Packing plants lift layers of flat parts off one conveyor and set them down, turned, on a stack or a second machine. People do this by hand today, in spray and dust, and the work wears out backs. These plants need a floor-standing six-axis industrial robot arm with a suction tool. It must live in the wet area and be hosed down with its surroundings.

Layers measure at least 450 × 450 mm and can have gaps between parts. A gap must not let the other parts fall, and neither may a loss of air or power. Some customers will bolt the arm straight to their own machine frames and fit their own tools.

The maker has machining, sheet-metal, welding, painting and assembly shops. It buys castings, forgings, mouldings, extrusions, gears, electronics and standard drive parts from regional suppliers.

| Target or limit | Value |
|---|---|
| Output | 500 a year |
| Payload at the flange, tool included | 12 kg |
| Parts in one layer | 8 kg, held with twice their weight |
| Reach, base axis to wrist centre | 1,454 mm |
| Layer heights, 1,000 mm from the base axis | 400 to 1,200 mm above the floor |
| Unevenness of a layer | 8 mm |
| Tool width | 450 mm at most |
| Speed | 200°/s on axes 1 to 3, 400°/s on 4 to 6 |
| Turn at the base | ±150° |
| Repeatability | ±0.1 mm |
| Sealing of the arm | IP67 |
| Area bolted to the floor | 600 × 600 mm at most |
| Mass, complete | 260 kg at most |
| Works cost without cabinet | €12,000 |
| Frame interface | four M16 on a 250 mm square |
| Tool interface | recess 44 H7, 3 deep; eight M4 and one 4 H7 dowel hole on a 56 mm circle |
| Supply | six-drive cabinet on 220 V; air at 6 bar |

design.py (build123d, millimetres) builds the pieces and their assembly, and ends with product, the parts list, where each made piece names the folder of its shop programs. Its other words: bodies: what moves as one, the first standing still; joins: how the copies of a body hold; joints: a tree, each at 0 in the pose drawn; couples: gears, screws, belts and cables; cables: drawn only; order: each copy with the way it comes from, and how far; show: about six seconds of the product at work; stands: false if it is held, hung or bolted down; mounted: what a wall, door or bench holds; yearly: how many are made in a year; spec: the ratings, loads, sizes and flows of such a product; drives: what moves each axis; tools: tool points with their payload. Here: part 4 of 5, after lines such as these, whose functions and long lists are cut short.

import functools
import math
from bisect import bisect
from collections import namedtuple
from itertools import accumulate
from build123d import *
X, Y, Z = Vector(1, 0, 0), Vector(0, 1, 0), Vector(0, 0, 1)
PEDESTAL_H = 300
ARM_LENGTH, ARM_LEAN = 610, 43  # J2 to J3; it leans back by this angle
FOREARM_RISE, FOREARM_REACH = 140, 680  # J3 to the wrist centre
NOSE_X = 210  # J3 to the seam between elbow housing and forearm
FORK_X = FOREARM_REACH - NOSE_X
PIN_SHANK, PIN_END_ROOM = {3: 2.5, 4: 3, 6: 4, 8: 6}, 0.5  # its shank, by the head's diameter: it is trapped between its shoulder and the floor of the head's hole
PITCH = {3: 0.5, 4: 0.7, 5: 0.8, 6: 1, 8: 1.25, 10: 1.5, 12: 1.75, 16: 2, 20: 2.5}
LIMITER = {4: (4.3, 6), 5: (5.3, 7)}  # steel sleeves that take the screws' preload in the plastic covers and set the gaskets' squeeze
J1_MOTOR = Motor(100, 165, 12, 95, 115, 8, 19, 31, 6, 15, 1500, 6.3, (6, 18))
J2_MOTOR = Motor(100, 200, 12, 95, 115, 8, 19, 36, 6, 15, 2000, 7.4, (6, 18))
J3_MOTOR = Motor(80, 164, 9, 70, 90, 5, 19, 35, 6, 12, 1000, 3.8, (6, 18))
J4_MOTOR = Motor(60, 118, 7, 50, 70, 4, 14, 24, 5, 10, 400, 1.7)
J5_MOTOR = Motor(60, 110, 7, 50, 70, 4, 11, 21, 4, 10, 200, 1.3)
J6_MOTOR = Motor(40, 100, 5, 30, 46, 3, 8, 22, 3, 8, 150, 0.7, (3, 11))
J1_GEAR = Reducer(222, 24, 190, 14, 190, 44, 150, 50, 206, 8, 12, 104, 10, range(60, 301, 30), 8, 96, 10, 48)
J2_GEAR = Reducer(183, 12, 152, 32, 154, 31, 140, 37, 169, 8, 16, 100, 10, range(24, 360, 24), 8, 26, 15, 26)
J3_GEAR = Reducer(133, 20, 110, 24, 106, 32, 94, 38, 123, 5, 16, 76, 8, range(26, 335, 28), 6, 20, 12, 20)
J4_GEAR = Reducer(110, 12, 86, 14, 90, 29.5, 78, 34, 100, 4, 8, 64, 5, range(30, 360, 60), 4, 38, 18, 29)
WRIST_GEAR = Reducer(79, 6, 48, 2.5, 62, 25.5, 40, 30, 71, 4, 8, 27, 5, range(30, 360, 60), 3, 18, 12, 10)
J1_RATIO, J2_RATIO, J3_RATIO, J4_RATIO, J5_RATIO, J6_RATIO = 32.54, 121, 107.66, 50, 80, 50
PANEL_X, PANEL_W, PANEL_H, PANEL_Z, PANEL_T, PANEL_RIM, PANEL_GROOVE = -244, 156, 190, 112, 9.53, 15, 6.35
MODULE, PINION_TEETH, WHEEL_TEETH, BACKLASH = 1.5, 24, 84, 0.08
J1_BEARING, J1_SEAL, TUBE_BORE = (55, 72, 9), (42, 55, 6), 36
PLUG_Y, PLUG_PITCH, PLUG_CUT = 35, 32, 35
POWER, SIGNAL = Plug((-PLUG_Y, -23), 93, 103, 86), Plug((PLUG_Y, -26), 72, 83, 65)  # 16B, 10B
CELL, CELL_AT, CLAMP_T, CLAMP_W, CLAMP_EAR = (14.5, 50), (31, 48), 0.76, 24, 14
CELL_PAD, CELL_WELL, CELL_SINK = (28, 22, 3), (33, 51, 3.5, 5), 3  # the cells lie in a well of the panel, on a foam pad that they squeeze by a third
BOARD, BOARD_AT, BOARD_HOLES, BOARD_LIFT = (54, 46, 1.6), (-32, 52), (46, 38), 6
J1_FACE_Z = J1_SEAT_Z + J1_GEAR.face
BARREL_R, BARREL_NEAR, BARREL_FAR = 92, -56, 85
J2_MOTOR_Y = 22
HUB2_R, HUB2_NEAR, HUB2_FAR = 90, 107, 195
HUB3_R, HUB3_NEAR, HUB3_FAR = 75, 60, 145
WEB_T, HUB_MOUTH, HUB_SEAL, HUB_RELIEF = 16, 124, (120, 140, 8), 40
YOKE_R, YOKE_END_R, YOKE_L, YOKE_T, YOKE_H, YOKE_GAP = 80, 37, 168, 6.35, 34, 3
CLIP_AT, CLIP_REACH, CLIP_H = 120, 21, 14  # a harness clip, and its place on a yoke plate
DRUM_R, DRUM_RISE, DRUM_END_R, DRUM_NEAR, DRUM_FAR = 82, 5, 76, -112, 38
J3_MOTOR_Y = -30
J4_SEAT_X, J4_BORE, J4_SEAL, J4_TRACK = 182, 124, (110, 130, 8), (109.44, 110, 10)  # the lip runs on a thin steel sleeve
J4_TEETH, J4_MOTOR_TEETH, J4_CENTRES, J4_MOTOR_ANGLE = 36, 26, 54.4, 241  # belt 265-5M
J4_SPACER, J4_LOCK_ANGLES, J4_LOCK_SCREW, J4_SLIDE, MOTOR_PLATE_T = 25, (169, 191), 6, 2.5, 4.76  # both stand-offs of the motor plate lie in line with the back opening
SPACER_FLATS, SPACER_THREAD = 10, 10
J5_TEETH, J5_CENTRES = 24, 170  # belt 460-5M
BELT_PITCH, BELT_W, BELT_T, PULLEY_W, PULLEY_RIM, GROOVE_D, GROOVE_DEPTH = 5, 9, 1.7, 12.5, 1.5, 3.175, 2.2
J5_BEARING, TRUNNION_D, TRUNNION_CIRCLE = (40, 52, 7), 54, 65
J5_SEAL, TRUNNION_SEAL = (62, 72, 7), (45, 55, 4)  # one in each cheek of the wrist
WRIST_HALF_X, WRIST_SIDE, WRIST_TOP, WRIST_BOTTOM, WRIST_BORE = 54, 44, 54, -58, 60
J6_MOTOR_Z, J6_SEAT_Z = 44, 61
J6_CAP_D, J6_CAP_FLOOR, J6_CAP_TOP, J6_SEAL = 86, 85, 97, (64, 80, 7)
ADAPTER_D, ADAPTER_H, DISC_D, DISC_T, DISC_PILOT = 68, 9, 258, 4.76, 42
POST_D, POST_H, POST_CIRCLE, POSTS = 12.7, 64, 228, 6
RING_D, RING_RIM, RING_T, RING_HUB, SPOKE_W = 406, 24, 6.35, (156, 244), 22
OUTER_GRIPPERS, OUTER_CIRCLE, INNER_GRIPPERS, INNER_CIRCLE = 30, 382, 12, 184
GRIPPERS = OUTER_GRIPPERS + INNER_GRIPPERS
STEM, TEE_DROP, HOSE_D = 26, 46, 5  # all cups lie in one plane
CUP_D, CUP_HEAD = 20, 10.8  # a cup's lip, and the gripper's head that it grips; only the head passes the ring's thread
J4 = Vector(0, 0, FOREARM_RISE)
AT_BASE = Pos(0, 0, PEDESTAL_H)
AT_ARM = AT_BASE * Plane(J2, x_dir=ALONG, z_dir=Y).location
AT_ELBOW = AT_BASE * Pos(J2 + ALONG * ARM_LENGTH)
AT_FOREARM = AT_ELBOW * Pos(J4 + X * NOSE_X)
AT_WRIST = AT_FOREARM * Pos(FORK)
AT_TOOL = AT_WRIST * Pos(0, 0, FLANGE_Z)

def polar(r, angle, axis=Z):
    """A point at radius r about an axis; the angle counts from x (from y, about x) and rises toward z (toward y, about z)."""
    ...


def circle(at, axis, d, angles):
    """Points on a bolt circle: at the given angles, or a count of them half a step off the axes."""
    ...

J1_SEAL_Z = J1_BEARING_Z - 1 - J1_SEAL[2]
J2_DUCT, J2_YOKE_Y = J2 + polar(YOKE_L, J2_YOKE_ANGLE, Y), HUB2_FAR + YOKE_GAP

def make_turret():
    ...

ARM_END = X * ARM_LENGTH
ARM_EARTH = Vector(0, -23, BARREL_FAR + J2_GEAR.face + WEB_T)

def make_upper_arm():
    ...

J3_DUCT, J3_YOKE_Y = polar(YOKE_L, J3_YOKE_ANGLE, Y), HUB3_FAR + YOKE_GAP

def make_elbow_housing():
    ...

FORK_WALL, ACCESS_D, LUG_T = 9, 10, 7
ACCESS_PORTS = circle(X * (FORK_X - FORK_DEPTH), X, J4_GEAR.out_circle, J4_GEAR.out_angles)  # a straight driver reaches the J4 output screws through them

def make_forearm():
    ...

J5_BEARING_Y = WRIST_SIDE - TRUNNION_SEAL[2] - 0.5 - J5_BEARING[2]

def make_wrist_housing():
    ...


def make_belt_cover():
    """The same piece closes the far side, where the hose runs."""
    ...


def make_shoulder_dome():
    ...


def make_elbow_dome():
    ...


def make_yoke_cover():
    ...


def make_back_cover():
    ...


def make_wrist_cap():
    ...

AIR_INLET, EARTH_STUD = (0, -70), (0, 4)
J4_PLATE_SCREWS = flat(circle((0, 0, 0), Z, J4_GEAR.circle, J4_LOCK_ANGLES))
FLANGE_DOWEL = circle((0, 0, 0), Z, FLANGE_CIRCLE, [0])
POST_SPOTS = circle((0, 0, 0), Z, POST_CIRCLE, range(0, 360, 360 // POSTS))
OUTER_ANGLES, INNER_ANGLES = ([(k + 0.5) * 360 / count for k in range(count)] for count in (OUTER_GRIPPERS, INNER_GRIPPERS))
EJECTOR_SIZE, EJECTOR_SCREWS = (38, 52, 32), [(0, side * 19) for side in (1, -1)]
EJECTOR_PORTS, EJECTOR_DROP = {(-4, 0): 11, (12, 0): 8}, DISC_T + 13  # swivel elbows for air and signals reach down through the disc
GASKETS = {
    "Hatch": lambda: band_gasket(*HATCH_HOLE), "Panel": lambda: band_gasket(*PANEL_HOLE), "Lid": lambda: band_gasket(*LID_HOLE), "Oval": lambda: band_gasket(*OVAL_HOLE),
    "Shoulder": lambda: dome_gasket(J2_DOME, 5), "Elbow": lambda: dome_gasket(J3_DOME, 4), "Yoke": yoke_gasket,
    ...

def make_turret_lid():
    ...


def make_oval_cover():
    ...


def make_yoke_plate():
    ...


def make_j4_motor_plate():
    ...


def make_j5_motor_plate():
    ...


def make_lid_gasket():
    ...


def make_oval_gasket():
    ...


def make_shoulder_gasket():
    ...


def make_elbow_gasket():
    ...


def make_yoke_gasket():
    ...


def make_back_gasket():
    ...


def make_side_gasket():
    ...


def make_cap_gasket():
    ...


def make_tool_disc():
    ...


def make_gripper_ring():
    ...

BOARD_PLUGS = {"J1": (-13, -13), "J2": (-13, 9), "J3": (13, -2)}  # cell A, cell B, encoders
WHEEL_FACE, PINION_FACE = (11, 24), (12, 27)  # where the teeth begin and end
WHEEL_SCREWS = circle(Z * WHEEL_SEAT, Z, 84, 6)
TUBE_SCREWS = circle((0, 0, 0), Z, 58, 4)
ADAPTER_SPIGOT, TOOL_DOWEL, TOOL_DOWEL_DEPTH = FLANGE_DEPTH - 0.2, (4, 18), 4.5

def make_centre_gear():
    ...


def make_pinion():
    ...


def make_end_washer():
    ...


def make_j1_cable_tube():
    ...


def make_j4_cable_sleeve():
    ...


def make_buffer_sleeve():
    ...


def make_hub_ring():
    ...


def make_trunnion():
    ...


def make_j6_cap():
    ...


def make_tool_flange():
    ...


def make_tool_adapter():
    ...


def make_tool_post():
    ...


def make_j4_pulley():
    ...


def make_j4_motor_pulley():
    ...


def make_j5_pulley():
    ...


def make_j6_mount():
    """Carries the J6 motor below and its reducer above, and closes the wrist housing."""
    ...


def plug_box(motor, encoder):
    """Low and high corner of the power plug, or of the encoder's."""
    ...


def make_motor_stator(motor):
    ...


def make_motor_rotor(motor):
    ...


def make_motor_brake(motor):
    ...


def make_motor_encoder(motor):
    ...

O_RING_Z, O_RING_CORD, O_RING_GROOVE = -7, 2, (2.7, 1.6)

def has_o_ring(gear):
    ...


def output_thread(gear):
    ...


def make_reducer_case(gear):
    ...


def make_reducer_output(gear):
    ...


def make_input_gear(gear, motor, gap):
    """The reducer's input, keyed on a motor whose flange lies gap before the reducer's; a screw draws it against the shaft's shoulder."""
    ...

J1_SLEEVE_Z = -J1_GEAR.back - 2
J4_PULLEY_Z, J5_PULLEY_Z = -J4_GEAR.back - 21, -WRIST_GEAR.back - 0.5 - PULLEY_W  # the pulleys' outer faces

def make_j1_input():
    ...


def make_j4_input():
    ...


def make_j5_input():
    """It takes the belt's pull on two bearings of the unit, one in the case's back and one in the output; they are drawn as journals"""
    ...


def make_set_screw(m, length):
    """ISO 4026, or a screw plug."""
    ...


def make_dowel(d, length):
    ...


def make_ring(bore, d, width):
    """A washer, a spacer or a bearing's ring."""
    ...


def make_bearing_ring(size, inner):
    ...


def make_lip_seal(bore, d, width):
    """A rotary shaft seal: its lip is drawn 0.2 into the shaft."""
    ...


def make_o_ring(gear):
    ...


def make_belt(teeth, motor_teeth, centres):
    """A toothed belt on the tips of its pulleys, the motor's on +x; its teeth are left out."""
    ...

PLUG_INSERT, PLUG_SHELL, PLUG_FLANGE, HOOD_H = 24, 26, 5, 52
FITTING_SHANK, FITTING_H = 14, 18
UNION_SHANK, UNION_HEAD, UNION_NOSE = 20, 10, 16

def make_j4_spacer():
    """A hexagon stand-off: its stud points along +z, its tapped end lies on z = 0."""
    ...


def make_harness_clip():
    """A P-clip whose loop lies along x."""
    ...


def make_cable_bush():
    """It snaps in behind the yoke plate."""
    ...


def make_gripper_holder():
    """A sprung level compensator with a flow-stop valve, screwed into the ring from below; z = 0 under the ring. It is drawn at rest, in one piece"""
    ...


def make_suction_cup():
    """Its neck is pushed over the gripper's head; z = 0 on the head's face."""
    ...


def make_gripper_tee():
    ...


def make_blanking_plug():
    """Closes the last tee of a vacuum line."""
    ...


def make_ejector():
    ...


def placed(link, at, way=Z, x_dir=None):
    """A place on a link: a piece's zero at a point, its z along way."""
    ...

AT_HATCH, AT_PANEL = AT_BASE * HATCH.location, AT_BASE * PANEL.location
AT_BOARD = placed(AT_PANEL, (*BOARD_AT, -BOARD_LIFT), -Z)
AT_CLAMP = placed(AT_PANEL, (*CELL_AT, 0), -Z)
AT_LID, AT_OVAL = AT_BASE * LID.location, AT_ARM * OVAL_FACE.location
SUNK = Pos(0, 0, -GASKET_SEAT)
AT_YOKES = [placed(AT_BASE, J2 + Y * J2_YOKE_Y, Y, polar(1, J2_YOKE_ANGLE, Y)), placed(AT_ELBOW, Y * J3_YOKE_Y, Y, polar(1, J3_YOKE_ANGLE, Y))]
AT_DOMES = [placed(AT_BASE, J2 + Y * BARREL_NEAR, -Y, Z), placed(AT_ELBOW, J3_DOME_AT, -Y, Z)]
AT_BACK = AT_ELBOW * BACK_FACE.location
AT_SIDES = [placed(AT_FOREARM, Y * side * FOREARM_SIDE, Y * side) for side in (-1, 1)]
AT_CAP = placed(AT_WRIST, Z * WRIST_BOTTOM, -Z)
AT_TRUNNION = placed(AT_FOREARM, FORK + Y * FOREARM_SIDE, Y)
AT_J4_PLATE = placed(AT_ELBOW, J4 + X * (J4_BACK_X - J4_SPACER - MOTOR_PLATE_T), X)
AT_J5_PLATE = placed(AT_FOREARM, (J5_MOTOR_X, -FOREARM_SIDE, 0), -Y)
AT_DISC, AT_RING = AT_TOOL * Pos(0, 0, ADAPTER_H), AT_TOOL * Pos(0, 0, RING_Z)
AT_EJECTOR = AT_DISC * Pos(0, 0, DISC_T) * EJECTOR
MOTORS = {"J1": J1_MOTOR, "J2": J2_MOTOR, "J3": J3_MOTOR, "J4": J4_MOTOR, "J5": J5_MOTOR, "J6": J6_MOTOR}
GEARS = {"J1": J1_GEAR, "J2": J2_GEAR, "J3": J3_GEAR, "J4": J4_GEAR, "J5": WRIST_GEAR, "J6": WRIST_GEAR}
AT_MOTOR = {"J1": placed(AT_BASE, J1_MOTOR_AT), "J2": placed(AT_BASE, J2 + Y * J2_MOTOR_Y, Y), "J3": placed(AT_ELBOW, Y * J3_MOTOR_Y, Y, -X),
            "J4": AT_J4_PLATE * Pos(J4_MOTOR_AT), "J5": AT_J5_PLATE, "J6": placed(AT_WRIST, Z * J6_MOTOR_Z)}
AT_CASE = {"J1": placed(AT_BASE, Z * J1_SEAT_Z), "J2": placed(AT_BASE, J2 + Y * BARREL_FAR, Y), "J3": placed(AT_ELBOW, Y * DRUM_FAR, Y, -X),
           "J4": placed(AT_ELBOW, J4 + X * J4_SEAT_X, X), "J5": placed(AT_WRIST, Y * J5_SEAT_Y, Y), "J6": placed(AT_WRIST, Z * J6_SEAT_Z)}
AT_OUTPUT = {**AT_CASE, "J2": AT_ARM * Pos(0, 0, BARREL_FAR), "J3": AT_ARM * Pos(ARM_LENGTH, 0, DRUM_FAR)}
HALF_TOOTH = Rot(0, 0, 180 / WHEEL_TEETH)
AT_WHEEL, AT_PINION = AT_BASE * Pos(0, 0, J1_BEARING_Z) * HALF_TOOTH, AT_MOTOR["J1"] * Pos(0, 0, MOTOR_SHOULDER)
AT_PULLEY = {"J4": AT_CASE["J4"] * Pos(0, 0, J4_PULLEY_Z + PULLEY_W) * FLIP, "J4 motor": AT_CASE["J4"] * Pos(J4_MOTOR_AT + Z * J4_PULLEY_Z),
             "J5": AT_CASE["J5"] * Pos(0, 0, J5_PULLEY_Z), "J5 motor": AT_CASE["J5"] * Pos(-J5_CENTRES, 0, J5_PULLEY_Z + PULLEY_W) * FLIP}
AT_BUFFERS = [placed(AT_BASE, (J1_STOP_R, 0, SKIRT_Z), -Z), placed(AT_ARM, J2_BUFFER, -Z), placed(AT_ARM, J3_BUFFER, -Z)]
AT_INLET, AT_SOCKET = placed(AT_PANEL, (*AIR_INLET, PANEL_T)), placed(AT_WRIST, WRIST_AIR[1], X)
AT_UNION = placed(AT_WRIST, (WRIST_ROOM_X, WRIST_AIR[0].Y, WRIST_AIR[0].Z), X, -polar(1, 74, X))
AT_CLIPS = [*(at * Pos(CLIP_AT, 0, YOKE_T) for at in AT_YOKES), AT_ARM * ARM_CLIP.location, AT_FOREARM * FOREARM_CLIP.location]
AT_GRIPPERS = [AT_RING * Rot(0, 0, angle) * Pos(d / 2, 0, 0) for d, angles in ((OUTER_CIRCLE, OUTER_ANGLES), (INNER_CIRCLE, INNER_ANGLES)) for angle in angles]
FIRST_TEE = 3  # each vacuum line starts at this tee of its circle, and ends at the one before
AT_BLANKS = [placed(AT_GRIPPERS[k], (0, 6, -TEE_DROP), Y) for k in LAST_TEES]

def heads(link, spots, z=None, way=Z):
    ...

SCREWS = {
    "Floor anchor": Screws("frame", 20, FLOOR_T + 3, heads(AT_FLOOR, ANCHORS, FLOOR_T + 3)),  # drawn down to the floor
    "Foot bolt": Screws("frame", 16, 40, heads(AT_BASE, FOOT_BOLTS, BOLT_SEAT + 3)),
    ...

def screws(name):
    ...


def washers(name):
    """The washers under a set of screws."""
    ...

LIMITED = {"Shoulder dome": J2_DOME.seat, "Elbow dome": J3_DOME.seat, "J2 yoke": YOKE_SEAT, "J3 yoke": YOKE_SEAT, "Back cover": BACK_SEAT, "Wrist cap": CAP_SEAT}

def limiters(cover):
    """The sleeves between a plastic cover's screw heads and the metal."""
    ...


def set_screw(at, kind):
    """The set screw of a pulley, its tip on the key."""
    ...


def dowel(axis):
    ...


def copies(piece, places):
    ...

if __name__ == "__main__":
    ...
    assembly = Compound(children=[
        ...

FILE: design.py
        *copies(make_buffer_sleeve(), AT_BUFFERS),  # Buffer sleeve
        *washers("J2 output screw"),  # J2 washer
        *washers("J3 output screw"),  # J3 washer
        *washers("J4 output screw"),  # J4 washer
        *washers("J5 output screw"),  # J5 washer
        *limiters("Shoulder dome"),  # Shoulder dome limiter
        *limiters("Elbow dome"),  # Elbow dome limiter
        *limiters("J2 yoke"),  # J2 yoke limiter
        *limiters("J3 yoke"),  # J3 yoke limiter
        *limiters("Back cover"),  # Back cover limiter
        *limiters("Wrist cap"),  # Wrist cap limiter
        AT_MOTOR["J1"] * make_motor_stator(J1_MOTOR),  # J1 motor stator-1
        AT_MOTOR["J1"] * make_motor_rotor(J1_MOTOR),  # J1 motor rotor-1
        AT_MOTOR["J1"] * make_motor_brake(J1_MOTOR),  # J1 brake-1
        AT_MOTOR["J1"] * make_motor_encoder(J1_MOTOR),  # J1 encoder-1
        AT_CASE["J1"] * make_reducer_case(J1_GEAR),  # J1 reducer case-1
        AT_OUTPUT["J1"] * make_reducer_output(J1_GEAR),  # J1 reducer output-1
        AT_CASE["J1"] * Pos(0, 0, O_RING_Z) * make_o_ring(J1_GEAR),  # J1 O-ring-1
        dowel("J1"),  # J1 dowel-1
        AT_MOTOR["J2"] * make_motor_stator(J2_MOTOR),  # J2 motor stator-1
        AT_MOTOR["J2"] * make_motor_rotor(J2_MOTOR),  # J2 motor rotor-1
        AT_MOTOR["J2"] * make_motor_brake(J2_MOTOR),  # J2 brake-1
        AT_MOTOR["J2"] * make_motor_encoder(J2_MOTOR),  # J2 encoder-1
        AT_CASE["J2"] * make_reducer_case(J2_GEAR),  # J2 reducer case-1
        AT_OUTPUT["J2"] * make_reducer_output(J2_GEAR),  # J2 reducer output-1
        AT_CASE["J2"] * Pos(0, 0, O_RING_Z) * make_o_ring(J2_GEAR),  # J2 O-ring-1
        dowel("J2"),  # J2 dowel-1
        AT_MOTOR["J3"] * make_motor_stator(J3_MOTOR),  # J3 motor stator-1
        AT_MOTOR["J3"] * make_motor_rotor(J3_MOTOR),  # J3 motor rotor-1
        AT_MOTOR["J3"] * make_motor_brake(J3_MOTOR),  # J3 brake-1
        AT_MOTOR["J3"] * make_motor_encoder(J3_MOTOR),  # J3 encoder-1
        AT_CASE["J3"] * make_reducer_case(J3_GEAR),  # J3 reducer case-1
        AT_OUTPUT["J3"] * make_reducer_output(J3_GEAR),  # J3 reducer output-1
        AT_CASE["J3"] * Pos(0, 0, O_RING_Z) * make_o_ring(J3_GEAR),  # J3 O-ring-1
        dowel("J3"),  # J3 dowel-1
        AT_MOTOR["J4"] * make_motor_stator(J4_MOTOR),  # J4 motor stator-1
        AT_MOTOR["J4"] * make_motor_rotor(J4_MOTOR),  # J4 motor rotor-1
        AT_MOTOR["J4"] * make_motor_brake(J4_MOTOR),  # J4 brake-1
        AT_MOTOR["J4"] * make_motor_encoder(J4_MOTOR),  # J4 encoder-1
        AT_CASE["J4"] * make_reducer_case(J4_GEAR),  # J4 reducer case-1

        AT_OUTPUT["J4"] * make_reducer_output(J4_GEAR),  # J4 reducer output-1
        AT_CASE["J4"] * Pos(0, 0, O_RING_Z) * make_o_ring(J4_GEAR),  # J4 O-ring-1
        dowel("J4"),  # J4 dowel-1
        AT_MOTOR["J5"] * make_motor_stator(J5_MOTOR),  # J5 motor stator-1
        AT_MOTOR["J5"] * make_motor_rotor(J5_MOTOR),  # J5 motor rotor-1
        AT_MOTOR["J5"] * make_motor_brake(J5_MOTOR),  # J5 brake-1
        AT_MOTOR["J5"] * make_motor_encoder(J5_MOTOR),  # J5 encoder-1
        AT_CASE["J5"] * make_reducer_case(WRIST_GEAR),  # J5 reducer case-1
        AT_OUTPUT["J5"] * make_reducer_output(WRIST_GEAR),  # J5 reducer output-1
        dowel("J5"),  # J5 dowel-1
        AT_MOTOR["J6"] * make_motor_stator(J6_MOTOR),  # J6 motor stator-1
        AT_MOTOR["J6"] * make_motor_rotor(J6_MOTOR),  # J6 motor rotor-1
        AT_MOTOR["J6"] * make_motor_brake(J6_MOTOR),  # J6 brake-1
        AT_MOTOR["J6"] * make_motor_encoder(J6_MOTOR),  # J6 encoder-1
        AT_CASE["J6"] * make_reducer_case(WRIST_GEAR),  # J6 reducer case-1
        AT_OUTPUT["J6"] * make_reducer_output(WRIST_GEAR),  # J6 reducer output-1
        dowel("J6"),  # J6 dowel-1
        AT_CASE["J1"] * HALF_TOOTH * make_j1_input(),  # J1 reducer input-1
        AT_CASE["J2"] * make_input_gear(J2_GEAR, J2_MOTOR, BARREL_FAR - J2_MOTOR_Y),  # J2 reducer input-1
        AT_CASE["J3"] * make_input_gear(J3_GEAR, J3_MOTOR, DRUM_FAR - J3_MOTOR_Y),  # J3 reducer input-1
        AT_CASE["J4"] * make_j4_input(),  # J4 reducer input-1
        AT_CASE["J5"] * make_j5_input(),  # J5 reducer input-1
        AT_CASE["J6"] * make_input_gear(WRIST_GEAR, J6_MOTOR, J6_SEAT_Z - J6_MOTOR_Z),  # J6 reducer input-1
        AT_WHEEL * make_centre_gear(),  # Centre gear-1
        AT_PINION * make_pinion(),  # Pinion-1
        AT_PINION * Pos(0, 0, PINION_FACE[1]) * make_end_washer(),  # End washer-1
        AT_WHEEL * make_bearing_ring(J1_BEARING, True),  # J1 bearing inner-1
        AT_WHEEL * make_bearing_ring(J1_BEARING, False),  # J1 bearing outer-1
        AT_BASE * Pos(0, 0, J1_SEAL_Z) * make_lip_seal(*J1_SEAL),  # J1 seal-1
        AT_BASE * Pos(0, 0, J1_FACE_Z) * make_j1_cable_tube(),  # J1 cable tube-1
        AT_BASE * make_turret(),  # Turret-1
        AT_LID * SUNK * make_lid_gasket(),  # Lid gasket-1
        AT_LID * make_turret_lid(),  # Turret lid-1
        AT_DOMES[0] * make_shoulder_gasket(),  # Shoulder gasket-1
        AT_DOMES[0] * make_shoulder_dome(),  # Shoulder dome-1
        AT_ARM * make_upper_arm(),  # Upper arm-1
        AT_OVAL * SUNK * make_oval_gasket(),  # Oval gasket-1
        AT_OVAL * make_oval_cover(),  # Oval cover-1
        *copies(make_lip_seal(*HUB_SEAL), heads(AT_ARM, [Z * HUB2_FAR, ARM_END + Z * HUB3_FAR], way=-Z)),  # Hub seal
        *copies(make_hub_ring(), AT_YOKES),  # Hub ring
        *copies(make_yoke_plate(), AT_YOKES),  # Yoke plate
        *copies(make_cable_bush(), [at * Pos(0, 0, YOKE_T) for at in AT_YOKES]),  # Cable bush
        *copies(make_harness_clip(), AT_CLIPS),  # Harness clip
        *copies(make_yoke_gasket(), [at * Pos(0, 0, YOKE_T) for at in AT_YOKES]),  # Yoke gasket
        *copies(make_yoke_cover(), [at * Pos(0, 0, YOKE_T) for at in AT_YOKES]),  # Yoke cover
        AT_ELBOW * make_elbow_housing(),  # Elbow housing-1
        AT_DOMES[1] * make_elbow_gasket(),  # Elbow gasket-1
        AT_DOMES[1] * make_elbow_dome(),  # Elbow dome-1
        AT_BACK * make_back_gasket(),  # Back gasket-1
        AT_BACK * make_back_cover(),  # Back cover-1
        AT_J4_PLATE * make_j4_motor_plate(),  # J4 motor plate-1
        *copies(make_j4_spacer(), heads(AT_J4_PLATE, J4_PLATE_SCREWS, MOTOR_PLATE_T)),  # J4 spacer
        AT_PULLEY["J4"] * make_j4_pulley(),  # J4 pulley-1
        AT_PULLEY["J4 motor"] * make_j4_motor_pulley(),  # J4 motor pulley-1
        set_screw("J4", "J4"),  # Short set screw-1
        *[set_screw(at, kind) for at, kind in (("J4 motor", "J4 motor"), ("J5", "J5"), ("J5 motor", "J5"))],  # Set screw
        AT_CASE["J4"] * Pos(0, 0, J4_PULLEY_Z + PULLEY_W / 2) * Rot(0, 0, J4_MOTOR_ANGLE) * make_belt(J4_TEETH, J4_MOTOR_TEETH, J4_CENTRES),  # J4 belt-1
        AT_CASE["J4"] * Pos(0, 0, J4_GEAR.face) * make_j4_cable_sleeve(),  # J4 cable sleeve-1
        placed(AT_ELBOW, J4 + X * (NOSE_X - 1), -X) * make_lip_seal(*J4_SEAL),  # J4 seal-1
        AT_FOREARM * make_forearm(),  # Forearm-1
        placed(AT_FOREARM, (0, 0, 0), -X) * make_ring(*J4_TRACK),  # J4 seal track-1
        *copies(make_set_screw(ACCESS_D, 8), heads(AT_FOREARM, ACCESS_PORTS, way=X)),  # Access plug
        *copies(make_side_gasket(), AT_SIDES),  # Side gasket
        AT_SIDES[0] * make_belt_cover(),  # Belt cover-1
        AT_SIDES[1] * make_belt_cover(),  # Hose cover-1
        AT_J5_PLATE * make_j5_motor_plate(),  # J5 motor plate-1
        *copies(make_j5_pulley(), [AT_PULLEY["J5"], AT_PULLEY["J5 motor"]]),  # J5 pulley
        AT_PULLEY["J5"] * Pos(0, 0, PULLEY_W / 2) * Rot(0, 0, 180) * make_belt(J5_TEETH, J5_TEETH, J5_CENTRES),  # J5 belt-1
        AT_TRUNNION * make_trunnion(),  # Trunnion-1
        placed(AT_WRIST, Y * J5_BEARING_Y, Y) * make_bearing_ring(J5_BEARING, True),  # J5 bearing inner-1
        placed(AT_WRIST, Y * J5_BEARING_Y, Y) * make_bearing_ring(J5_BEARING, False),  # J5 bearing outer-1
        AT_WRIST * make_wrist_housing(),  # Wrist housing-1
        placed(AT_WRIST, Y * -WRIST_SIDE, Y) * make_lip_seal(*J5_SEAL),  # J5 seal-1
        placed(AT_WRIST, Y * WRIST_SIDE, -Y) * make_lip_seal(*TRUNNION_SEAL),  # Trunnion seal-1
        AT_CAP * make_cap_gasket(),  # Cap gasket-1
        AT_CAP * make_wrist_cap(),  # Wrist cap-1
        AT_WRIST * make_j6_mount(),  # J6 mount-1
        AT_WRIST * make_j6_cap(),  # J6 cap-1
        placed(AT_WRIST, Z * J6_CAP_TOP, -Z) * make_lip_seal(*J6_SEAL),  # J6 seal-1
        AT_TOOL * make_tool_flange(),  # Tool flange-1
        AT_TOOL * Pos(FLANGE_DOWEL[0] - Z * TOOL_DOWEL_DEPTH) * make_dowel(*TOOL_DOWEL),  # Tool dowel-1
        AT_TOOL * make_tool_adapter(),  # Tool adapter-1
        AT_DISC * make_tool_disc(),  # Tool disc-1
        AT_EJECTOR * make_ejector(),  # Ejector-1
        *copies(make_tool_post(), heads(AT_DISC, POST_SPOTS, DISC_T)),  # Tool post
        AT_RING * make_gripper_ring(),  # Gripper ring-1
        *copies(make_gripper_holder(), AT_GRIPPERS),  # Long gripper
        *copies(make_suction_cup(), [at * Pos(0, 0, RING_T + STEM) for at in AT_GRIPPERS]),  # Suction cup
        *copies(make_gripper_tee(), AT_GRIPPERS),  # Gripper tee
        *copies(make_blanking_plug(), AT_BLANKS),  # Blanking plug
        *screws("Floor anchor"),  # Floor anchor
        *screws("Foot bolt"),  # Foot bolt
        *screws("Hatch screw"),  # Hatch screw
        *screws("Panel screw"),  # Panel screw
        *screws("Connector screw"),  # Connector screw
        *screws("Clamp screw"),  # Clamp screw
        *screws("Board screw"),  # Board screw
        *screws("Earth screw"),  # Earth screw
        *screws("J1 motor screw"),  # J1 motor screw
        *screws("J1 case screw"),  # J1 case screw
        *screws("Centre gear screw"),  # Centre gear screw
        *screws("Pinion screw"),  # Pinion screw
        *screws("Tube screw"),  # Tube screw
        *screws("J1 output screw"),  # J1 output screw
        *screws("Lid screw"),  # Lid screw
        *screws("J1 buffer screw"),  # J1 buffer screw
        *screws("Port screw"),  # Port screw
        *screws("J2 motor screw"),  # J2 motor screw
        *screws("J2 case screw"),  # J2 case screw
        *screws("J2 input screw"),  # J2 input screw
        *screws("Shoulder dome screw"),  # Shoulder dome screw
        *screws("J2 duct screw"),  # J2 duct screw
        *screws("J2 clip screw"),  # J2 clip screw
        *screws("J2 yoke screw"),  # J2 yoke screw
        *screws("J2 output screw"),  # J2 output screw
        *screws("J3 output screw"),  # J3 output screw
        *screws("J2 buffer screw"),  # J2 buffer screw
        *screws("J3 buffer screw"),  # J3 buffer screw
        *screws("Arm earth screw"),  # Arm earth screw
        *screws("Oval cover screw"),  # Oval cover screw
        *screws("J3 motor screw"),  # J3 motor screw
        *screws("J3 case screw"),  # J3 case screw
        *screws("J3 input screw"),  # J3 input screw
        *screws("Elbow dome screw"),  # Elbow dome screw
        *screws("J3 duct screw"),  # J3 duct screw
        *screws("J3 clip screw"),  # J3 clip screw
        *screws("J3 yoke screw"),  # J3 yoke screw
        *screws("Back cover screw"),  # Back cover screw
        *screws("J4 motor screw"),  # J4 motor screw
        *screws("J4 plate screw"),  # J4 plate screw
        *screws("Base earth screw"),  # Base earth screw
        *screws("Bracket screw"),  # Bracket screw
        *screws("Arm clip screw"),  # Arm clip screw
        *screws("Forearm clip screw"),  # Forearm clip screw
        *screws("J2 ring screw"),  # J2 ring screw
        *screws("J3 ring screw"),  # J3 ring screw
        *screws("J6 input screw"),  # J6 input screw
        *screws("J4 case screw"),  # J4 case screw
        *screws("J4 output screw"),  # J4 output screw
        *screws("J5 motor screw"),  # J5 motor screw
        *screws("J5 plate screw"),  # J5 plate screw
        *screws("J5 case screw"),  # J5 case screw
        *screws("Trunnion screw"),  # Trunnion screw
        *screws("Belt cover screw"),  # Belt cover screw
        *screws("Hose cover screw"),  # Hose cover screw
        *screws("J5 output screw"),  # J5 output screw
        *screws("J6 motor screw"),  # J6 motor screw
        *screws("J6 mount screw"),  # J6 mount screw
        *screws("J6 case screw"),  # J6 case screw
        *screws("Wrist cap screw"),  # Wrist cap screw
        *screws("Flange screw"),  # Flange screw
        *screws("Tool screw"),  # Tool screw
        *screws("Lower post screw"),  # Lower post screw
        *screws("Upper post screw"),  # Upper post screw
        *screws("Ejector screw"),  # Ejector screw
    ])


# ================================================================ harness
# Rails, all from the cabinet through the two connectors of the base:
#   motor power: six servo drives on 3 x 220 V behind the cabinet's breaker, each by its own cable of thin ETFE cores with an earth core; rated / peak current:
#     J1 8 / 25 A and J2 11 / 34 A (1.5 mm2) on the six 40 A contacts; J3 6 / 17 A (0.75 mm2) on two 10 A contacts a phase; J4 3 / 9 A, J5 1.5 / 5 A, J6 1.2 / 4 A (0.5 mm2) on one;
#     with the brakes 27 of the 36 small contacts; the earth cores go to the insert's frame
#   brakes: 24 V DC, 0.3 to 0.9 A each, from the drives' brake outputs, by a pair in that motor's power cable
#   encoders: 5 V, 0.1 A each, with their data pair, by one cable each from the signal connector to the drive's feedback input
#   backup: 3.6 V, 0.4 mA, from the two cells through the board's diodes and fuse to the signal connector, and on in the encoder cables
#   tool: 24 V, 0.2 A, four cores from the signal connector to the wrist's socket and the ejector: supply, its vacuum switch to an input, an output to its release valve
#   earth: power connector to the panel's earth screw, from there to the upper arm's, and by each motor's case to the link that carries it
#   stop button, gate and enabling switch: two channels in the cabinet, which open the drives' contactors and drop the brakes
#   air: 6 bar, switched by a 3/2 valve in the cabinet that is open without power, behind a pressure switch, from the panel's fitting through J1 to J5 to the wrist's elbow and the ejector; vacuum from there to the cups,
#     22 N each at -0.7 bar. An uncovered cup shuts its own valve; if air fails, the ejector's non-return valve keeps the vacuum for a while
# The strands are PUR torsion cable for 360 degrees a metre, laid untwisted at the middle of each range, and free between the clips: 250 on J1, 210 on J2 and 220 on J3,
# each hub with a slack loop, 290 on J4 and 320 on J5. The ties that bind them, and hold them in the base, are left out
# Outside, hose and lead stay on the wrist, so J5 doesn't move them; their coil holds the 400 mm that a full turn of J6 each way winds round the cap.
def point(link, *at):
    """Where a point of a link lies."""
    return (link * Pos(Vector(*at))).position


def heading(link, way):
    return point(link, way) - link.position


def beside(route, offset):
    """One strand of a bundle: the route's corners (body, point), shifted by (across, up) square to it. It starts upright, with across along x."""
    ways = [(b[1] - a[1]).normalized() for a, b in zip(route, route[1:])]
    shift, out = X * offset[0] + Y * offset[1], []
    for (owner, at), before, after in zip(route, [ways[0], *ways], [*ways, ways[-1]]):
        mitre = (before + after).normalized()
        out.append((owner, at + shift - before * (shift.dot(mitre) / before.dot(mitre))))
        shift = shift - mitre * (2 * shift.dot(mitre))
    return out


def curve(d, finish, through):
    """A cable through stations (body, point, direction)."""
    return {"d": d, "finish": finish, "through": [[owner, [round(v, 2) for v in at], [round(v, 3) for v in Vector(way).normalized()]] for owner, at, way in through]}


def cable(d, finish, route, bend=4):
    """A cable along corners (body, point), each rounded to about bend times its diameter."""
    ways = [(b[1] - a[1]).normalized() for a, b in zip(route, route[1:])]
    lengths = [(b[1] - a[1]).length for a, b in zip(route, route[1:])]
    wants = [0, *(bend * d * math.tan(math.radians(a.get_angle(b)) / 2) for a, b in zip(ways, ways[1:])), 0]
    room = [min(1, (length - 1) / max(a + b, 1e-6)) for length, a, b in zip(lengths, wants, wants[1:])]
    through = [(*route[0], ways[0])]
    for k in range(1, len(route) - 1):
        (owner, at), run = route[k], wants[k] * min(room[k - 1], room[k])
        through += [(owner, at - ways[k - 1] * run, ways[k - 1]), (owner, at + ways[k] * run, ways[k])] if run > 1 else [(owner, at, ways[k])]
    return curve(d, finish, [*through, (*route[-1], ways[-1])])


def run_on(owner, link, *spots):
    return [(owner, point(link, spot)) for spot in spots]


def into_plug(axis, owner, encoder, face, reach):
    """The last two corners of a motor's cable, which meets the plug's side that looks along face (in the motor's axes)."""
    low, high = plug_box(MOTORS[axis], encoder)
    middle = Vector((low.X + high.X) / 2, high.Y - MOTORS[axis].plug / 2, (low.Z + high.Z) / 2)
    mouth = middle + face * abs((high - low).dot(face) / 2)
    return run_on(owner, AT_MOTOR[axis], mouth + face * reach, mouth)


YOKE_RUN = YOKE_T + CLIP_H
J2_LOOP = [(0, 0, 163), (-52, 0, 163), (-52, 50, 163), (60, 44, 161), (130, 36, 152)]
J3_LOOP = [(-110, 0, 116), (-55, -14, 116), (-12, -44, 116), (42, -44, 116), (42, 0, 116), (0, 0, 116)]
TRUNK = [*run_on("frame", AT_BASE, (0, 0, 0)), *run_on("turret", AT_BASE, (0, 0, J2_DUCT.Z), (J2_DUCT.X, 52, J2_DUCT.Z)), *run_on("turret", AT_YOKES[0], (YOKE_L, 0, YOKE_RUN), (0, 0, YOKE_RUN)),
         *run_on("upper arm", AT_ARM, *J2_LOOP), *run_on("upper arm", AT_CLIPS[2], (35, 0, CLIP_H), (-35, 0, CLIP_H)), *run_on("upper arm", AT_ARM * Pos(ARM_END), *J3_LOOP),
         *run_on("elbow", AT_YOKES[1], (0, 0, YOKE_RUN), (YOKE_L, 0, YOKE_RUN)), *run_on("elbow", AT_ELBOW, J3_DUCT + Y * 17, (8, 17, 92), (8, 0, FOREARM_RISE)),
         *run_on("forearm", AT_FOREARM, (130, 0, 0), (260, 0, 0))]
TO_ARM, TO_ELBOW, TO_FOREARM = 4, -4, -1  # where strands leave the trunk
STRANDS = {("J2", 0): (12.5, 0), ("J2", 1): (-12, 0), ("J3", 0): (5.5, 5.5), ("J3", 1): (-5, -5), ("J4", 0): (-5.5, 5.5), ("J4", 1): (5, -5),
           ("J5", 0): (5.6, 0), ("J5", 1): (-5.2, 0), ("J6", 0): (0, 5.6), ("J6", 1): (0, -5.2), "air": (0, 0), "earth": (0, 10), "tool": (0, -9)}
COIL_X, COIL_Y, COIL_Z, COIL_R, COIL_PITCH = 92, 4, 68, 33.5, 8  # on the wrist
POWER_D = {"J1": 8, "J2": 8, "J3": 6, "J4": 5, "J5": 5, "J6": 5}
INSERT_X = PANEL_X - PANEL_T + PLUG_INSERT


def from_base(strand, start, side, z):
    """A strand from the panel round the J1 motor, and on along the whole trunk."""
    x, y = STRANDS[strand]
    lead = run_on("frame", AT_BASE, start, start + X * 22, (-150, side * 71, z), (x, side * 71, z), (x, y, z))
    return lead, beside(TRUNK, (x, y))[1:]


def motor_cable(axis, encoder):
    """Power and brake, or encoder: from its connector to the motor's plug."""
    number, side, d = int(axis[1]), -1 if encoder else 1, 4 if encoder else POWER_D[axis]
    start = Vector(INSERT_X, side * (PLUG_Y + 8), PANEL_Z + SIGNAL.at[1] - 35 + 10 * number)
    if axis == "J1":
        route = run_on("frame", AT_BASE, start, start + X * 22) + into_plug(axis, "frame", encoder, -X, 62)
        return cable(d, "green plastic" if encoder else "orange plastic", route)
    lead, trunk = from_base((axis, encoder), start, side, start.Z + 4)
    if axis == "J2":
        end = into_plug(axis, "turret", encoder, Z, 142 if encoder else 100)
        x, y = STRANDS[axis, encoder]
        route = lead + run_on("turret", AT_BASE, (x, y, 332), (112, end[0][1].Y, 332)) + end
    elif axis == "J3":
        end = into_plug(axis, "elbow", encoder, Z, 120 if encoder else 89)
        x, y, z = end[0][1] - AT_ELBOW.position
        route = lead + trunk[:TO_ELBOW] + run_on("elbow", AT_ELBOW, (x, 17, 104), (x, y + 4, 104)) + end
    elif axis == "J4":
        end = into_plug(axis, "elbow", encoder, -Z, 24 if encoder else 48)
        route = lead + trunk[:TO_ELBOW] + run_on("elbow", AT_ELBOW, (end[0][1].X - AT_ELBOW.position.X, 18, 112)) + end
    elif axis == "J5":
        route = lead + trunk[:TO_FOREARM] + into_plug(axis, "forearm", encoder, -X, 50)
    else:
        end = into_plug(axis, "wrist", encoder, Z, 41 if encoder else 22)
        x, z = end[0][1].X - AT_WRIST.position.X, 4 * side
        route = lead + trunk[:TO_FOREARM] + run_on("forearm", AT_FOREARM, (225, 67, z), (FORK_X + x, 67, z)) + end
    return cable(d, "green plastic" if encoder else "orange plastic", route)


def ring_hose(feed, d, angles):
    """A vacuum hose from the ejector through all tees of one circle."""
    hose = cable(HOSE_D, "#e9e6d2 plastic", run_on("tool", AT_EJECTOR, *feed))
    return curve(HOSE_D, hose["finish"], hose["through"] + [("tool", point(AT_RING, polar(d / 2, angle) - Z * TEE_DROP), polar(1, angle + 90)) for angle in angles[FIRST_TEE:] + angles[:FIRST_TEE]])


def coil(r, port):
    """A turn and a quarter beside the J6 cap, from the bottom up, and on into one of the ejector's swivel elbows."""
    turns = [("wrist", point(AT_WRIST, Vector(COIL_X - COIL_PITCH * k / 4, COIL_Y, COIL_Z) + polar(r, -90 - 90 * k, X)), polar(1, -180 - 90 * k, X)) for k in range(6)]
    way, elbow = polar(1, 115), point(AT_EJECTOR, *port, 5 - EJECTOR_DROP)
    return [*turns, ("tool", elbow - way * (EJECTOR_PORTS[port] / 2), way)]


def harness():
    lead, trunk = from_base("air", point(AT_INLET, Z * -FITTING_SHANK) - AT_BASE.position, -1, PANEL_Z + AIR_INLET[1])
    earth_lead, earth_trunk = from_base("earth", point(AT_PANEL, *EARTH_STUD, -4) - AT_BASE.position, 1, 124)
    tool_lead, tool_trunk = from_base("tool", Vector(INSERT_X, 4 - PLUG_Y, PANEL_Z + SIGNAL.at[1] - 28), -1, 56)
    air_coil, lead_coil = (coil(r, port) for r, port in zip((COIL_R, COIL_R + 4.5), EJECTOR_PORTS))
    cell_z = CELL[0] / 2 - CELL_SINK
    tee_z, (half_x, half_y, _) = POST_H - TEE_DROP, Vector(EJECTOR_SIZE) / 2
    cells = [cable(2, "red PVC", run_on("frame", AT_CLAMP, (side * CELL[0] / 2, CELL[1] / 2, cell_z), (side * CELL[0] / 2, CELL[1] / 2 + 12, cell_z), (side * CELL[0] / 2, CELL[1] / 2 + 12, 34))
                   + run_on("frame", AT_BOARD, (*BOARD_PLUGS[plug], 28), (*BOARD_PLUGS[plug], BOARD[2]))) for side, plug in ((-1, "J1"), (1, "J2"))]
    return [
        *(motor_cable(axis, encoder) for axis in MOTORS for encoder in (0, 1)),
        *cells,
        cable(2, "red PVC", run_on("frame", AT_BOARD, (*BOARD_PLUGS["J3"], BOARD[2]), (*BOARD_PLUGS["J3"], 34)) + run_on("frame", AT_PANEL, (PLUG_Y - 8, 0, -42), (PLUG_Y - 8, 0, PANEL_T - PLUG_INSERT))),
        cable(3, "#b5c22a PVC", run_on("frame", AT_PANEL, (8 - PLUG_Y, -20, PANEL_T - PLUG_INSERT), (8 - PLUG_Y, -20, -38), (*EARTH_STUD, -38), (*EARTH_STUD, -4))),
        cable(3, "#b5c22a PVC", earth_lead + earth_trunk[:TO_ARM] + run_on("upper arm", AT_ARM, (0, -14, 190), ARM_EARTH + Z * 26, ARM_EARTH + Z * 4)),
        cable(6, "#23266e plastic", run_on("frame", AT_INLET, Z * FITTING_H, Z * (FITTING_H + 40)) + run_on("frame", AT_PANEL, (0, 3 - PANEL_Z - PEDESTAL_H, 110), (0, 3 - PANEL_Z - PEDESTAL_H, 190))),
        cable(6, "#23266e plastic", lead + trunk[:TO_FOREARM] + run_on("forearm", AT_FOREARM, (225, 67, 10), (FORK_X, 67, 10)) + run_on("wrist", AT_WRIST, (0, 25, 10))
              + run_on("wrist", AT_UNION, *((-reach, 0, -UNION_HEAD / 2) for reach in (46, UNION_NOSE)))),
        cable(3, "grey plastic", tool_lead + tool_trunk[:TO_FOREARM] + run_on("forearm", AT_FOREARM, (225, 61, 10), (FORK_X - 8, 61, 10)) + run_on("wrist", AT_WRIST, (-8, 25, 10), (-8, 25, 30), (14, 25, 30))
              + run_on("wrist", AT_SOCKET, Z * (-FITTING_SHANK - 11), Z * -FITTING_SHANK)),
        curve(8, "#23266e plastic", [("wrist", point(AT_UNION, Z * UNION_SHANK), X), ("wrist", point(AT_WRIST, 102, 34, -18), Z), air_coil[0]]),  # the hose, in a sleeve
        curve(6, "black plastic", air_coil),
        curve(3, "black plastic", [("wrist", point(AT_SOCKET, Z * FITTING_H), X), *lead_coil[1:]]),
        ring_hose([(half_x, 0, tee_z + 9), (60, 0, tee_z + 9), (100, 0, tee_z)], OUTER_CIRCLE, OUTER_ANGLES),
        ring_hose([(0, half_y, tee_z), (0, half_y + 8, tee_z)], INNER_CIRCLE, INNER_ANGLES),
        *(cable(14, "black rubber", run_on("frame", AT_PANEL, (x, y - length / 2 - 16, PANEL_T + PLUG_SHELL + 34), (x, y - 130, PANEL_T + PLUG_SHELL + 34), (x, 7 - PANEL_Z - PEDESTAL_H, 110), (x - 20, 7 - PANEL_Z - PEDESTAL_H, 190)))
          for (x, y), length, *_ in (POWER, SIGNAL)),
    ]


# ================================================================ product
GREY, WHITE, BLACK, CREAM, ANODISED = "#6d6f68 paint", "white paint", "#222426 paint", "#e3dcc3 paint", "#18181a aluminium"
IRON, CAST_ALU, ALU, SHEET, COVER = "cast iron", "aluminium A356", "aluminium 6061-T6", "steel DC01", "PC-ABS"
MADE = {
    "Floor plate": ("mild steel S235", CREAM), "Side wall": ("mild steel S235", CREAM), "Service wall": ("mild steel S235", CREAM),
    "End wall": ("mild steel S235", CREAM), "Top plate": ("mild steel S235", CREAM),
    "Base": (IRON, BLACK), "Base hatch": (SHEET, "zinc steel"), "Connector panel": (ALU, BLACK), "Cell clamp": ("stainless steel 304", "stainless steel"),
    "Backup board": ("FR4", "green plastic"), "Centre gear": ("case-hardening steel 16MnCr5", "steel"), "Pinion": ("case-hardening steel 16MnCr5", "steel"),
    "End washer": ("mild steel S235", "blackened steel"), "J1 cable tube": ("steel C45", "blackened steel"), "Stop buffer": ("TPU", "#b9b08f plastic"),
    "Turret": (IRON, GREY), "Turret lid": (SHEET, GREY), "Shoulder dome": (COVER, "white plastic"),
    "Upper arm": (CAST_ALU, GREY), "Oval cover": (SHEET, GREY), "Yoke plate": (ALU, WHITE), "Yoke cover": (COVER, "white plastic"),
    "Elbow housing": (CAST_ALU, WHITE), "Elbow dome": (COVER, "white plastic"), "Back cover": (COVER, "white plastic"),
    "J4 motor plate": ("mild steel S235", "zinc steel"), "J4 pulley": (ALU, "aluminium"), "J4 motor pulley": (ALU, "aluminium"), "J4 cable sleeve": ("acetal (POM)", "white plastic"),
    "Forearm": (CAST_ALU, WHITE), "Belt cover": (CAST_ALU, WHITE),
    "J5 motor plate": ("mild steel S235", "zinc steel"), "J5 pulley": (ALU, "aluminium"), "Trunnion": ("steel C45", "blackened steel"),
    "Wrist housing": (CAST_ALU, WHITE), "Wrist cap": (COVER, "white plastic"), "J6 mount": (ALU, ANODISED), "J6 cap": (ALU, ANODISED),
    "Tool flange": ("steel C45", "blackened steel"), "Tool adapter": (ALU, ANODISED), "Tool disc": (ALU, "aluminium"), "Tool post": (ALU, "aluminium"), "Gripper ring": (ALU, "aluminium"),
    "Buffer sleeve": ("alloy steel 42CrMo4", "blackened steel"), "Hub ring": ("steel C45", "steel"),
    **{f"{name} gasket": ("foam", "#3a3a3a rubber") for name in GASKETS},  # closed-cell NBR sponge
}
# name, and grams of case, output and input
REDUCERS = {"J1": (f"hollow cycloidal reducer RV-50C, {J1_RATIO} : 1, 490 N m, with main bearings and seal", 6700, 7000, 900),
            "J2": (f"cycloidal reducer RV-60N, {J2_RATIO} : 1, 600 N m, with main bearings, seal and input gear", 2200, 6400, 300),
            "J3": (f"cycloidal reducer RV-25N, {J3_RATIO} : 1, 245 N m, with main bearings, seal and input gear", 1700, 2100, 260),
            "J4": (f"hollow strain wave reducer SHG-25-{J4_RATIO}, 51 N m, with crossed roller bearing", 520, 730, 190),
            "J5": (f"strain wave reducer size 17, {J5_RATIO} : 1, 29 N m, with crossed roller bearing, and input shaft on two ball bearings", 600, 290, 50),
            "J6": (f"strain wave reducer CSG-17-{J6_RATIO}, 21 N m, with crossed roller bearing", 430, 220, 40)}
# the body that carries motor and reducer case, the body on the reducer's output, and the body of its input
SIDES = {"J1": ("frame", "turret", "J1 input"), "J2": ("turret", "upper arm", "J2 rotor"), "J3": ("elbow", "upper arm", "J3 rotor"),
         "J4": ("elbow", "forearm", "J4 input"), "J5": ("forearm", "wrist", "J5 input"), "J6": ("wrist", "tool", "J6 rotor")}
MOTOR_PARTS = {"motor stator": (0.58, "black paint"), "motor rotor": (0.22, "steel"), "brake": (0.14, "blackened steel"), "encoder": (0.06, "#8a1f1f plastic")}


def threads(spots, way, m, depth, pitch=None, male=False):
    return [{"male": male, "d": m, "pitch": pitch or PITCH[m], "from": list(Vector(spot)), "to": list(Vector(spot) + way * depth)} for spot in spots]


def unit(name, finish, grams, material="steel", **more):
    return {"bought": name, "finish": finish, "grams": grams, "material": material, **more}


def drive_pieces():
    pieces = {}
    for axis, motor in MOTORS.items():
        name = f"AC servo motor {axis}, 200 V {motor.watts} W, {5000 if motor.frame > 60 else 6500} rpm at most, {motor.frame} frame, with shaft seal, 24 V brake and multi-turn absolute encoder"
        for part, (share, finish) in MOTOR_PARTS.items():
            pieces[f"{axis} {part}"] = unit(name, finish, round(1000 * motor.kg * share))
        if motor.end_screw:
            pieces[f"{axis} motor rotor"]["threads"] = threads([Z * motor.stub], -Z, *motor.end_screw)
        gear, (name, *grams) = GEARS[axis], REDUCERS[axis]
        for part, weight, finish in zip(("case", "output", "input"), grams, ("blackened steel", "steel", "steel")):
            pieces[f"{axis} reducer {part}"] = unit(name, finish, weight)
        pieces[f"{axis} reducer output"]["threads"] = threads(circle(Z * gear.face, Z, gear.out_circle, gear.out_angles), -Z, gear.out_screw, output_thread(gear))
        pieces[f"{axis} dowel"] = unit(f"diamond locating pin, hardened, head {gear.dowel}, press-fit shank {PIN_SHANK[gear.dowel]} x {gear.dowel}", "steel", round(0.007 * gear.dowel ** 3, 1))
        if has_o_ring(gear):
            pieces[f"{axis} O-ring"] = {"bought": f"ORING {gear.spigot - 2 * O_RING_GROOVE[1]:g}x{O_RING_CORD}", "material": "rubber NBR"}
    pieces["J1 reducer output"]["threads"] += threads([spot + Z * J1_GEAR.face for spot in TUBE_SCREWS], -Z, 4, 10)
    pieces["J1 reducer input"]["threads"] = threads([(spot.X, spot.Y, J1_SLEEVE_Z) for spot in WHEEL_SCREWS], Z, 5, 12)
    return pieces


def lip_seal(size, grams):
    return unit("rotary shaft seal {} x {} x {}".format(*size), "black rubber", grams, "rubber NBR")


def limiter(m, length):
    bore, d = LIMITER[m]
    return unit(f"compression limiter {d} x {bore} x {length}", "zinc steel", round(0.0062 * (d * d - bore * bore) * length, 1))


GRIPPER = "suction gripper M12x1 with level compensator of 10 mm stroke, flow-stop valve and tee"
POWER_PLUG, SIGNAL_PLUG = "heavy-duty connector 16B, 6 poles 400 V 40 A and 36 poles 250 V 10 A", "heavy-duty connector 10B, 42 poles, 50 V 5 A"
PIECES = {
    **{name: {"folder": name.lower().replace(" ", "_"), "material": material, "finish": finish} for name, (material, finish) in MADE.items()},
    "Hose cover": {"folder": "belt_cover", "material": CAST_ALU, "finish": WHITE},
    **drive_pieces(),

    **{name: {"bought": f"{kind.standard} M{kind.m}x{kind.length}"} for name, kind in SCREWS.items()},
    **{f"{cover} limiter": limiter(SCREWS[f"{cover} screw"].m, length) for cover, length in LIMITED.items()},
    "Flange screw": unit("low-head socket screw DIN 7984 M5x10", "blackened steel", 2.3, threads=threads([(0, 0, 0)], -Z, 5, 10, male=True)),
    "Floor anchor": unit("anchor bolt M20 with socket head, set in the floor", "blackened steel", 140),
    "Anchor washer": {"bought": "ISO7089 M20", "finish": "blackened steel"}, "Foot washer": {"bought": "ISO7089 M16"}, "J2 washer": {"bought": "ISO7089 M10"}, "J3 washer": {"bought": "ISO7089 M8"},
    "Foot dowel": {"bought": "ISO2338 10x30"}, "Tool dowel": {"bought": "ISO2338 {}x{}".format(*TOOL_DOWEL)}, "J4 washer": {"bought": "ISO7089 M5"}, "J5 washer": {"bought": "ISO7089 M5"},
    "Access plug": unit("taper screw plug DIN 906 M10x1", "zinc steel", 4, threads=threads([(0, 0, 0)], -Z, ACCESS_D, 8, 1, True)),
    "Grease plug": unit("taper screw plug DIN 906 M8x1", "zinc steel", 2.5, threads=threads([(0, 0, 0)], -Z, 8, 8, 1, True)),
    "Set screw": {"bought": "ISO4026 M4x8"}, "Short set screw": {"bought": "ISO4026 M4x4"},
    "Power connector": unit(POWER_PLUG, "#8b8e8c paint", 330, "aluminium"), "Power hood": unit(POWER_PLUG, "#8b8e8c paint", 310, "aluminium"),
    "Signal connector": unit(SIGNAL_PLUG, "#8b8e8c paint", 240, "aluminium"), "Signal hood": unit(SIGNAL_PLUG, "#8b8e8c paint", 220, "aluminium"),
    "Backup cell": unit("primary cell ER14505, 3.6 V 2.4 Ah, with lead and keyed plug", "#1f5fa8 plastic", 19), "Cell pad": unit("self-adhesive foam pad 28 x 22 x 3", "#3a3a3a rubber", 0.3, "foam"),
    "Board spacer": unit("spacer 6 x 3.2 x 6", "white plastic", 0.2, "PA6"),
    "J4 spacer": unit("hexagon stand-off M6 x 25, male and female, 10 across flats", "zinc steel", 16,
                      threads=threads([Z * J4_SPACER], Z, J4_LOCK_SCREW, SPACER_THREAD, male=True) + threads([(0, 0, 0)], Z, J4_LOCK_SCREW, SPACER_THREAD + 2)),
    "Tool socket": unit("sealed panel socket M8, 4 poles, 30 V 3 A, thread M10x1, with its keyed plug", "black plastic", 14, "brass", threads=threads([(0, 0, 0)], -Z, 10, FITTING_SHANK, 1, True)),
    "Air fitting": unit("push-in bulkhead union M10x1 for 6 mm tube, with sealing ring", "chrome", 16, "brass", threads=threads([(0, 0, 0)], -Z, 10, FITTING_SHANK, 1, True)),
    "Air elbow": unit("push-in bulkhead swivel elbow M10x1 for 6 mm tube, with sealing ring", "chrome", 20, "brass", threads=threads([(0, 0, 0)], Z, 10, UNION_SHANK, 1, True)),
    "Blanking plug": unit("blanking plug for a push-in tee", "#e9e6d2 plastic", 0.4, "acetal (POM)"),
    "J1 bearing inner": unit("ball bearing 6811, 55 x 72 x 9", "steel", 33), "J1 bearing outer": unit("ball bearing 6811, 55 x 72 x 9", "steel", 50),
    "J5 bearing inner": unit("sealed ball bearing 6808-2RS, 40 x 52 x 7", "steel", 13), "J5 bearing outer": unit("sealed ball bearing 6808-2RS, 40 x 52 x 7", "steel", 20),
    "J1 seal": lip_seal(J1_SEAL, 11), "J4 seal": lip_seal(J4_SEAL, 34), "J6 seal": lip_seal(J6_SEAL, 20),
    "J5 seal": lip_seal(J5_SEAL, 12), "Trunnion seal": lip_seal(TRUNNION_SEAL, 5), "Hub seal": lip_seal(HUB_SEAL, 37),
    "J4 seal track": unit("thin-walled stainless shaft sleeve for a 110 seal", "stainless steel", 8, "stainless steel 304"),
    "Cable bush": unit("snap bushing for a 50 mm hole", "black plastic", 4, "PA6"), "Harness clip": unit("P-clip 25 mm", "black plastic", 3, "PA6"),
    "J4 belt": unit("toothed belt HTD 265-5M-9", "black rubber", 10, "rubber"), "J5 belt": unit("toothed belt HTD 460-5M-9", "black rubber", 17, "rubber"),
    "Ejector": unit("compact vacuum ejector, 6 bar, two outlets, with non-return valve, vacuum switch and release valve 24 V", "#2b2e45 plastic", 190, "aluminium", threads=threads([(*spot, 0) for spot in EJECTOR_SCREWS], Z, 4, 10)),
    "Long gripper": unit(GRIPPER, "#2a3f7a plastic", 13, "aluminium", threads=threads([(0, 0, 0)], Z, 12, RING_T, 1, True)),
    "Suction cup": unit(f"bellows suction cup, lip {CUP_D} mm, for a {CUP_HEAD} mm head", "#eeeeea rubber", 3, "silicone"), "Gripper tee": unit(GRIPPER, "#e9e6d2 plastic", 2, "acetal (POM)"),
}


def each(name, count=None, first=1):
    """The copies of a piece, or of a set of screws."""
    return [f"{name}-{k}" for k in range(first, first + (count or len(SCREWS[name].places)))]


def ones(*names):
    return [f"{name}-1" for name in names]


def limiter_copies(cover):
    return each(f"{cover} limiter", len(SCREWS[f"{cover} screw"].places))


YOKE_PARTS = ("Yoke plate", "Hub ring", "Yoke gasket", "Yoke cover", "Cable bush", "Harness clip")
BUFFER_PARTS = ("Buffer sleeve", "Stop buffer")


def bodies():
    parts = {
        "frame": ones("Floor plate", "Base"),
        "turret": ones("Turret", "J1 cable tube", "Lid gasket", "Turret lid", "Shoulder gasket", "Shoulder dome", *YOKE_PARTS, *BUFFER_PARTS) + each("Grease plug", 2, 4) + ["Grease plug-10"],
        "upper arm": ones("Upper arm", "Oval gasket", "Oval cover") + each("Grease plug", 2, 8) + each("Hub seal", 2) + each("J2 washer", len(J2_GEAR.out_angles)) + each("J3 washer", len(J3_GEAR.out_angles))
        + [copy for name in BUFFER_PARTS for copy in each(name, 2, 2)] + ["Harness clip-3"],
        "elbow": ones("Elbow housing", "Elbow gasket", "Elbow dome", "Back gasket", "Back cover", "J4 motor plate", "J4 belt", "J4 seal") + [f"{name}-2" for name in YOKE_PARTS]
        + each("J4 spacer", 2) + each("Grease plug", 2, 6),
        "forearm": ones("Forearm", "J4 cable sleeve", "Belt cover", "Hose cover", "J5 motor plate", "J5 belt", "Trunnion", "J5 bearing inner", "J4 seal track") + each("Side gasket", 2)
        + each("J4 washer", len(J4_GEAR.out_angles)) + each("Access plug", len(ACCESS_PORTS)) + ["Harness clip-4"],
        "wrist": ones("Wrist housing", "Cap gasket", "Wrist cap", "J6 mount", "J6 cap", "J6 seal", "J5 bearing outer", "J5 seal", "Trunnion seal", "Air elbow", "Tool socket") + each("J5 washer", len(WRIST_GEAR.out_angles)),
        "tool": ones("Tool flange", "Tool dowel", "Tool adapter", "Tool disc", "Ejector", "Gripper ring") + each("Tool post", POSTS) + each("Long gripper", GRIPPERS)
        + each("Suction cup", GRIPPERS) + each("Gripper tee", GRIPPERS) + each("Blanking plug", 2),
        "J1 input": ones("Centre gear", "J1 bearing inner"), "J1 rotor": ones("Pinion", "End washer"), "J2 rotor": [], "J3 rotor": [],
        "J4 input": ones("J4 pulley", "Short set screw"), "J4 rotor": ones("J4 motor pulley", "Set screw"),
        "J5 input": ["J5 pulley-1", "Set screw-2"], "J5 rotor": ["J5 pulley-2", "Set screw-3"], "J6 rotor": [],
    }
    for axis, (holder, output, driver) in SIDES.items():
        parts[holder] += ones(f"{axis} motor stator", f"{axis} brake", f"{axis} encoder", f"{axis} reducer case", *[f"{axis} O-ring"] * has_o_ring(GEARS[axis]))
        parts[output] += ones(f"{axis} reducer output", f"{axis} dowel")
        parts[driver] += ones(f"{axis} reducer input")
        parts[f"{axis} rotor"] += ones(f"{axis} motor rotor")
    for name, kind in SCREWS.items():
        parts[kind.body] += each(name)
    for cover in LIMITED:
        parts[SCREWS[f"{cover} screw"].body] += limiter_copies(cover)
    return parts


def hinge(name, holder, moves, place, span=None):
    return {"name": name, "type": "hinge", "on": holder, "moves": moves, "at": list(place.position), "axis": [round(v, 6) for v in heading(place, Z)], **({"range": span} if span else {})}


JOINTS = [
    hinge("J1", "frame", "turret", AT_CASE["J1"], [-170, 170]), hinge("J2", "turret", "upper arm", AT_CASE["J2"], [ARM_LEAN - 90, ARM_LEAN + 160]),
    hinge("J3", "upper arm", "elbow", AT_CASE["J3"], [-210 - ARM_LEAN, 68 - ARM_LEAN]), hinge("J4", "elbow", "forearm", AT_CASE["J4"], [-190, 190]),
    hinge("J5", "forearm", "wrist", AT_CASE["J5"], [90 - 140, 90 + 140]), hinge("J6", "wrist", "tool", AT_CASE["J6"], [-360, 360]),
    *(hinge(f"{axis} rotor", SIDES[axis][0], f"{axis} rotor", AT_MOTOR[axis]) for axis in MOTORS),
    *(hinge(f"{axis} input", SIDES[axis][0], f"{axis} input", AT_CASE[axis]) for axis in ("J1", "J4", "J5")),
]
COUPLES = [
    *({"follows": SIDES[axis][2], "drive": axis, "ratio": ratio, "between": ones(f"{axis} reducer input", f"{axis} reducer output"), "unit": True}
      for axis, ratio in zip(MOTORS, (-J1_RATIO, J2_RATIO, -J3_RATIO, -J4_RATIO, -J5_RATIO, -J6_RATIO))),
    {"follows": "J1 rotor", "drive": "J1 input", "ratio": -WHEEL_TEETH / PINION_TEETH, "between": ones("Pinion", "Centre gear")},
    {"follows": "J4 rotor", "drive": "J4 input", "between": ones("J4 motor pulley", "J4 pulley"), "belt": "J4 belt-1"},
    {"follows": "J5 rotor", "drive": "J5 input", "between": ["J5 pulley-2", "J5 pulley-1"], "belt": "J5 belt-1"},
]
# The controller limits the acceleration of J1 to J3 by the load, so that the J4 bearing sees 258 N m of tilt at most (104 at rest); peak torque is left for stops in an emergency.
# rated and peak N m: the lower of the reducer's rating and motor x ratio x 0.75 (0.7 through a strain wave gear); degrees a second
DRIVES = [{"joint": axis, "by": ones(f"{axis} motor stator", f"{axis} motor rotor"), "rated": rated, "peak": peak, "speed": speed, "brake": True}
          for axis, (rated, peak, speed) in zip(MOTORS, ((407, 1220, 260), (578, 1500, 230), (245, 612, 260), (51, 127, 470), (29, 56, 470), (16, 44, 700)))]
WALLS = ones("Side wall", "Service wall") + each("End wall", 2)
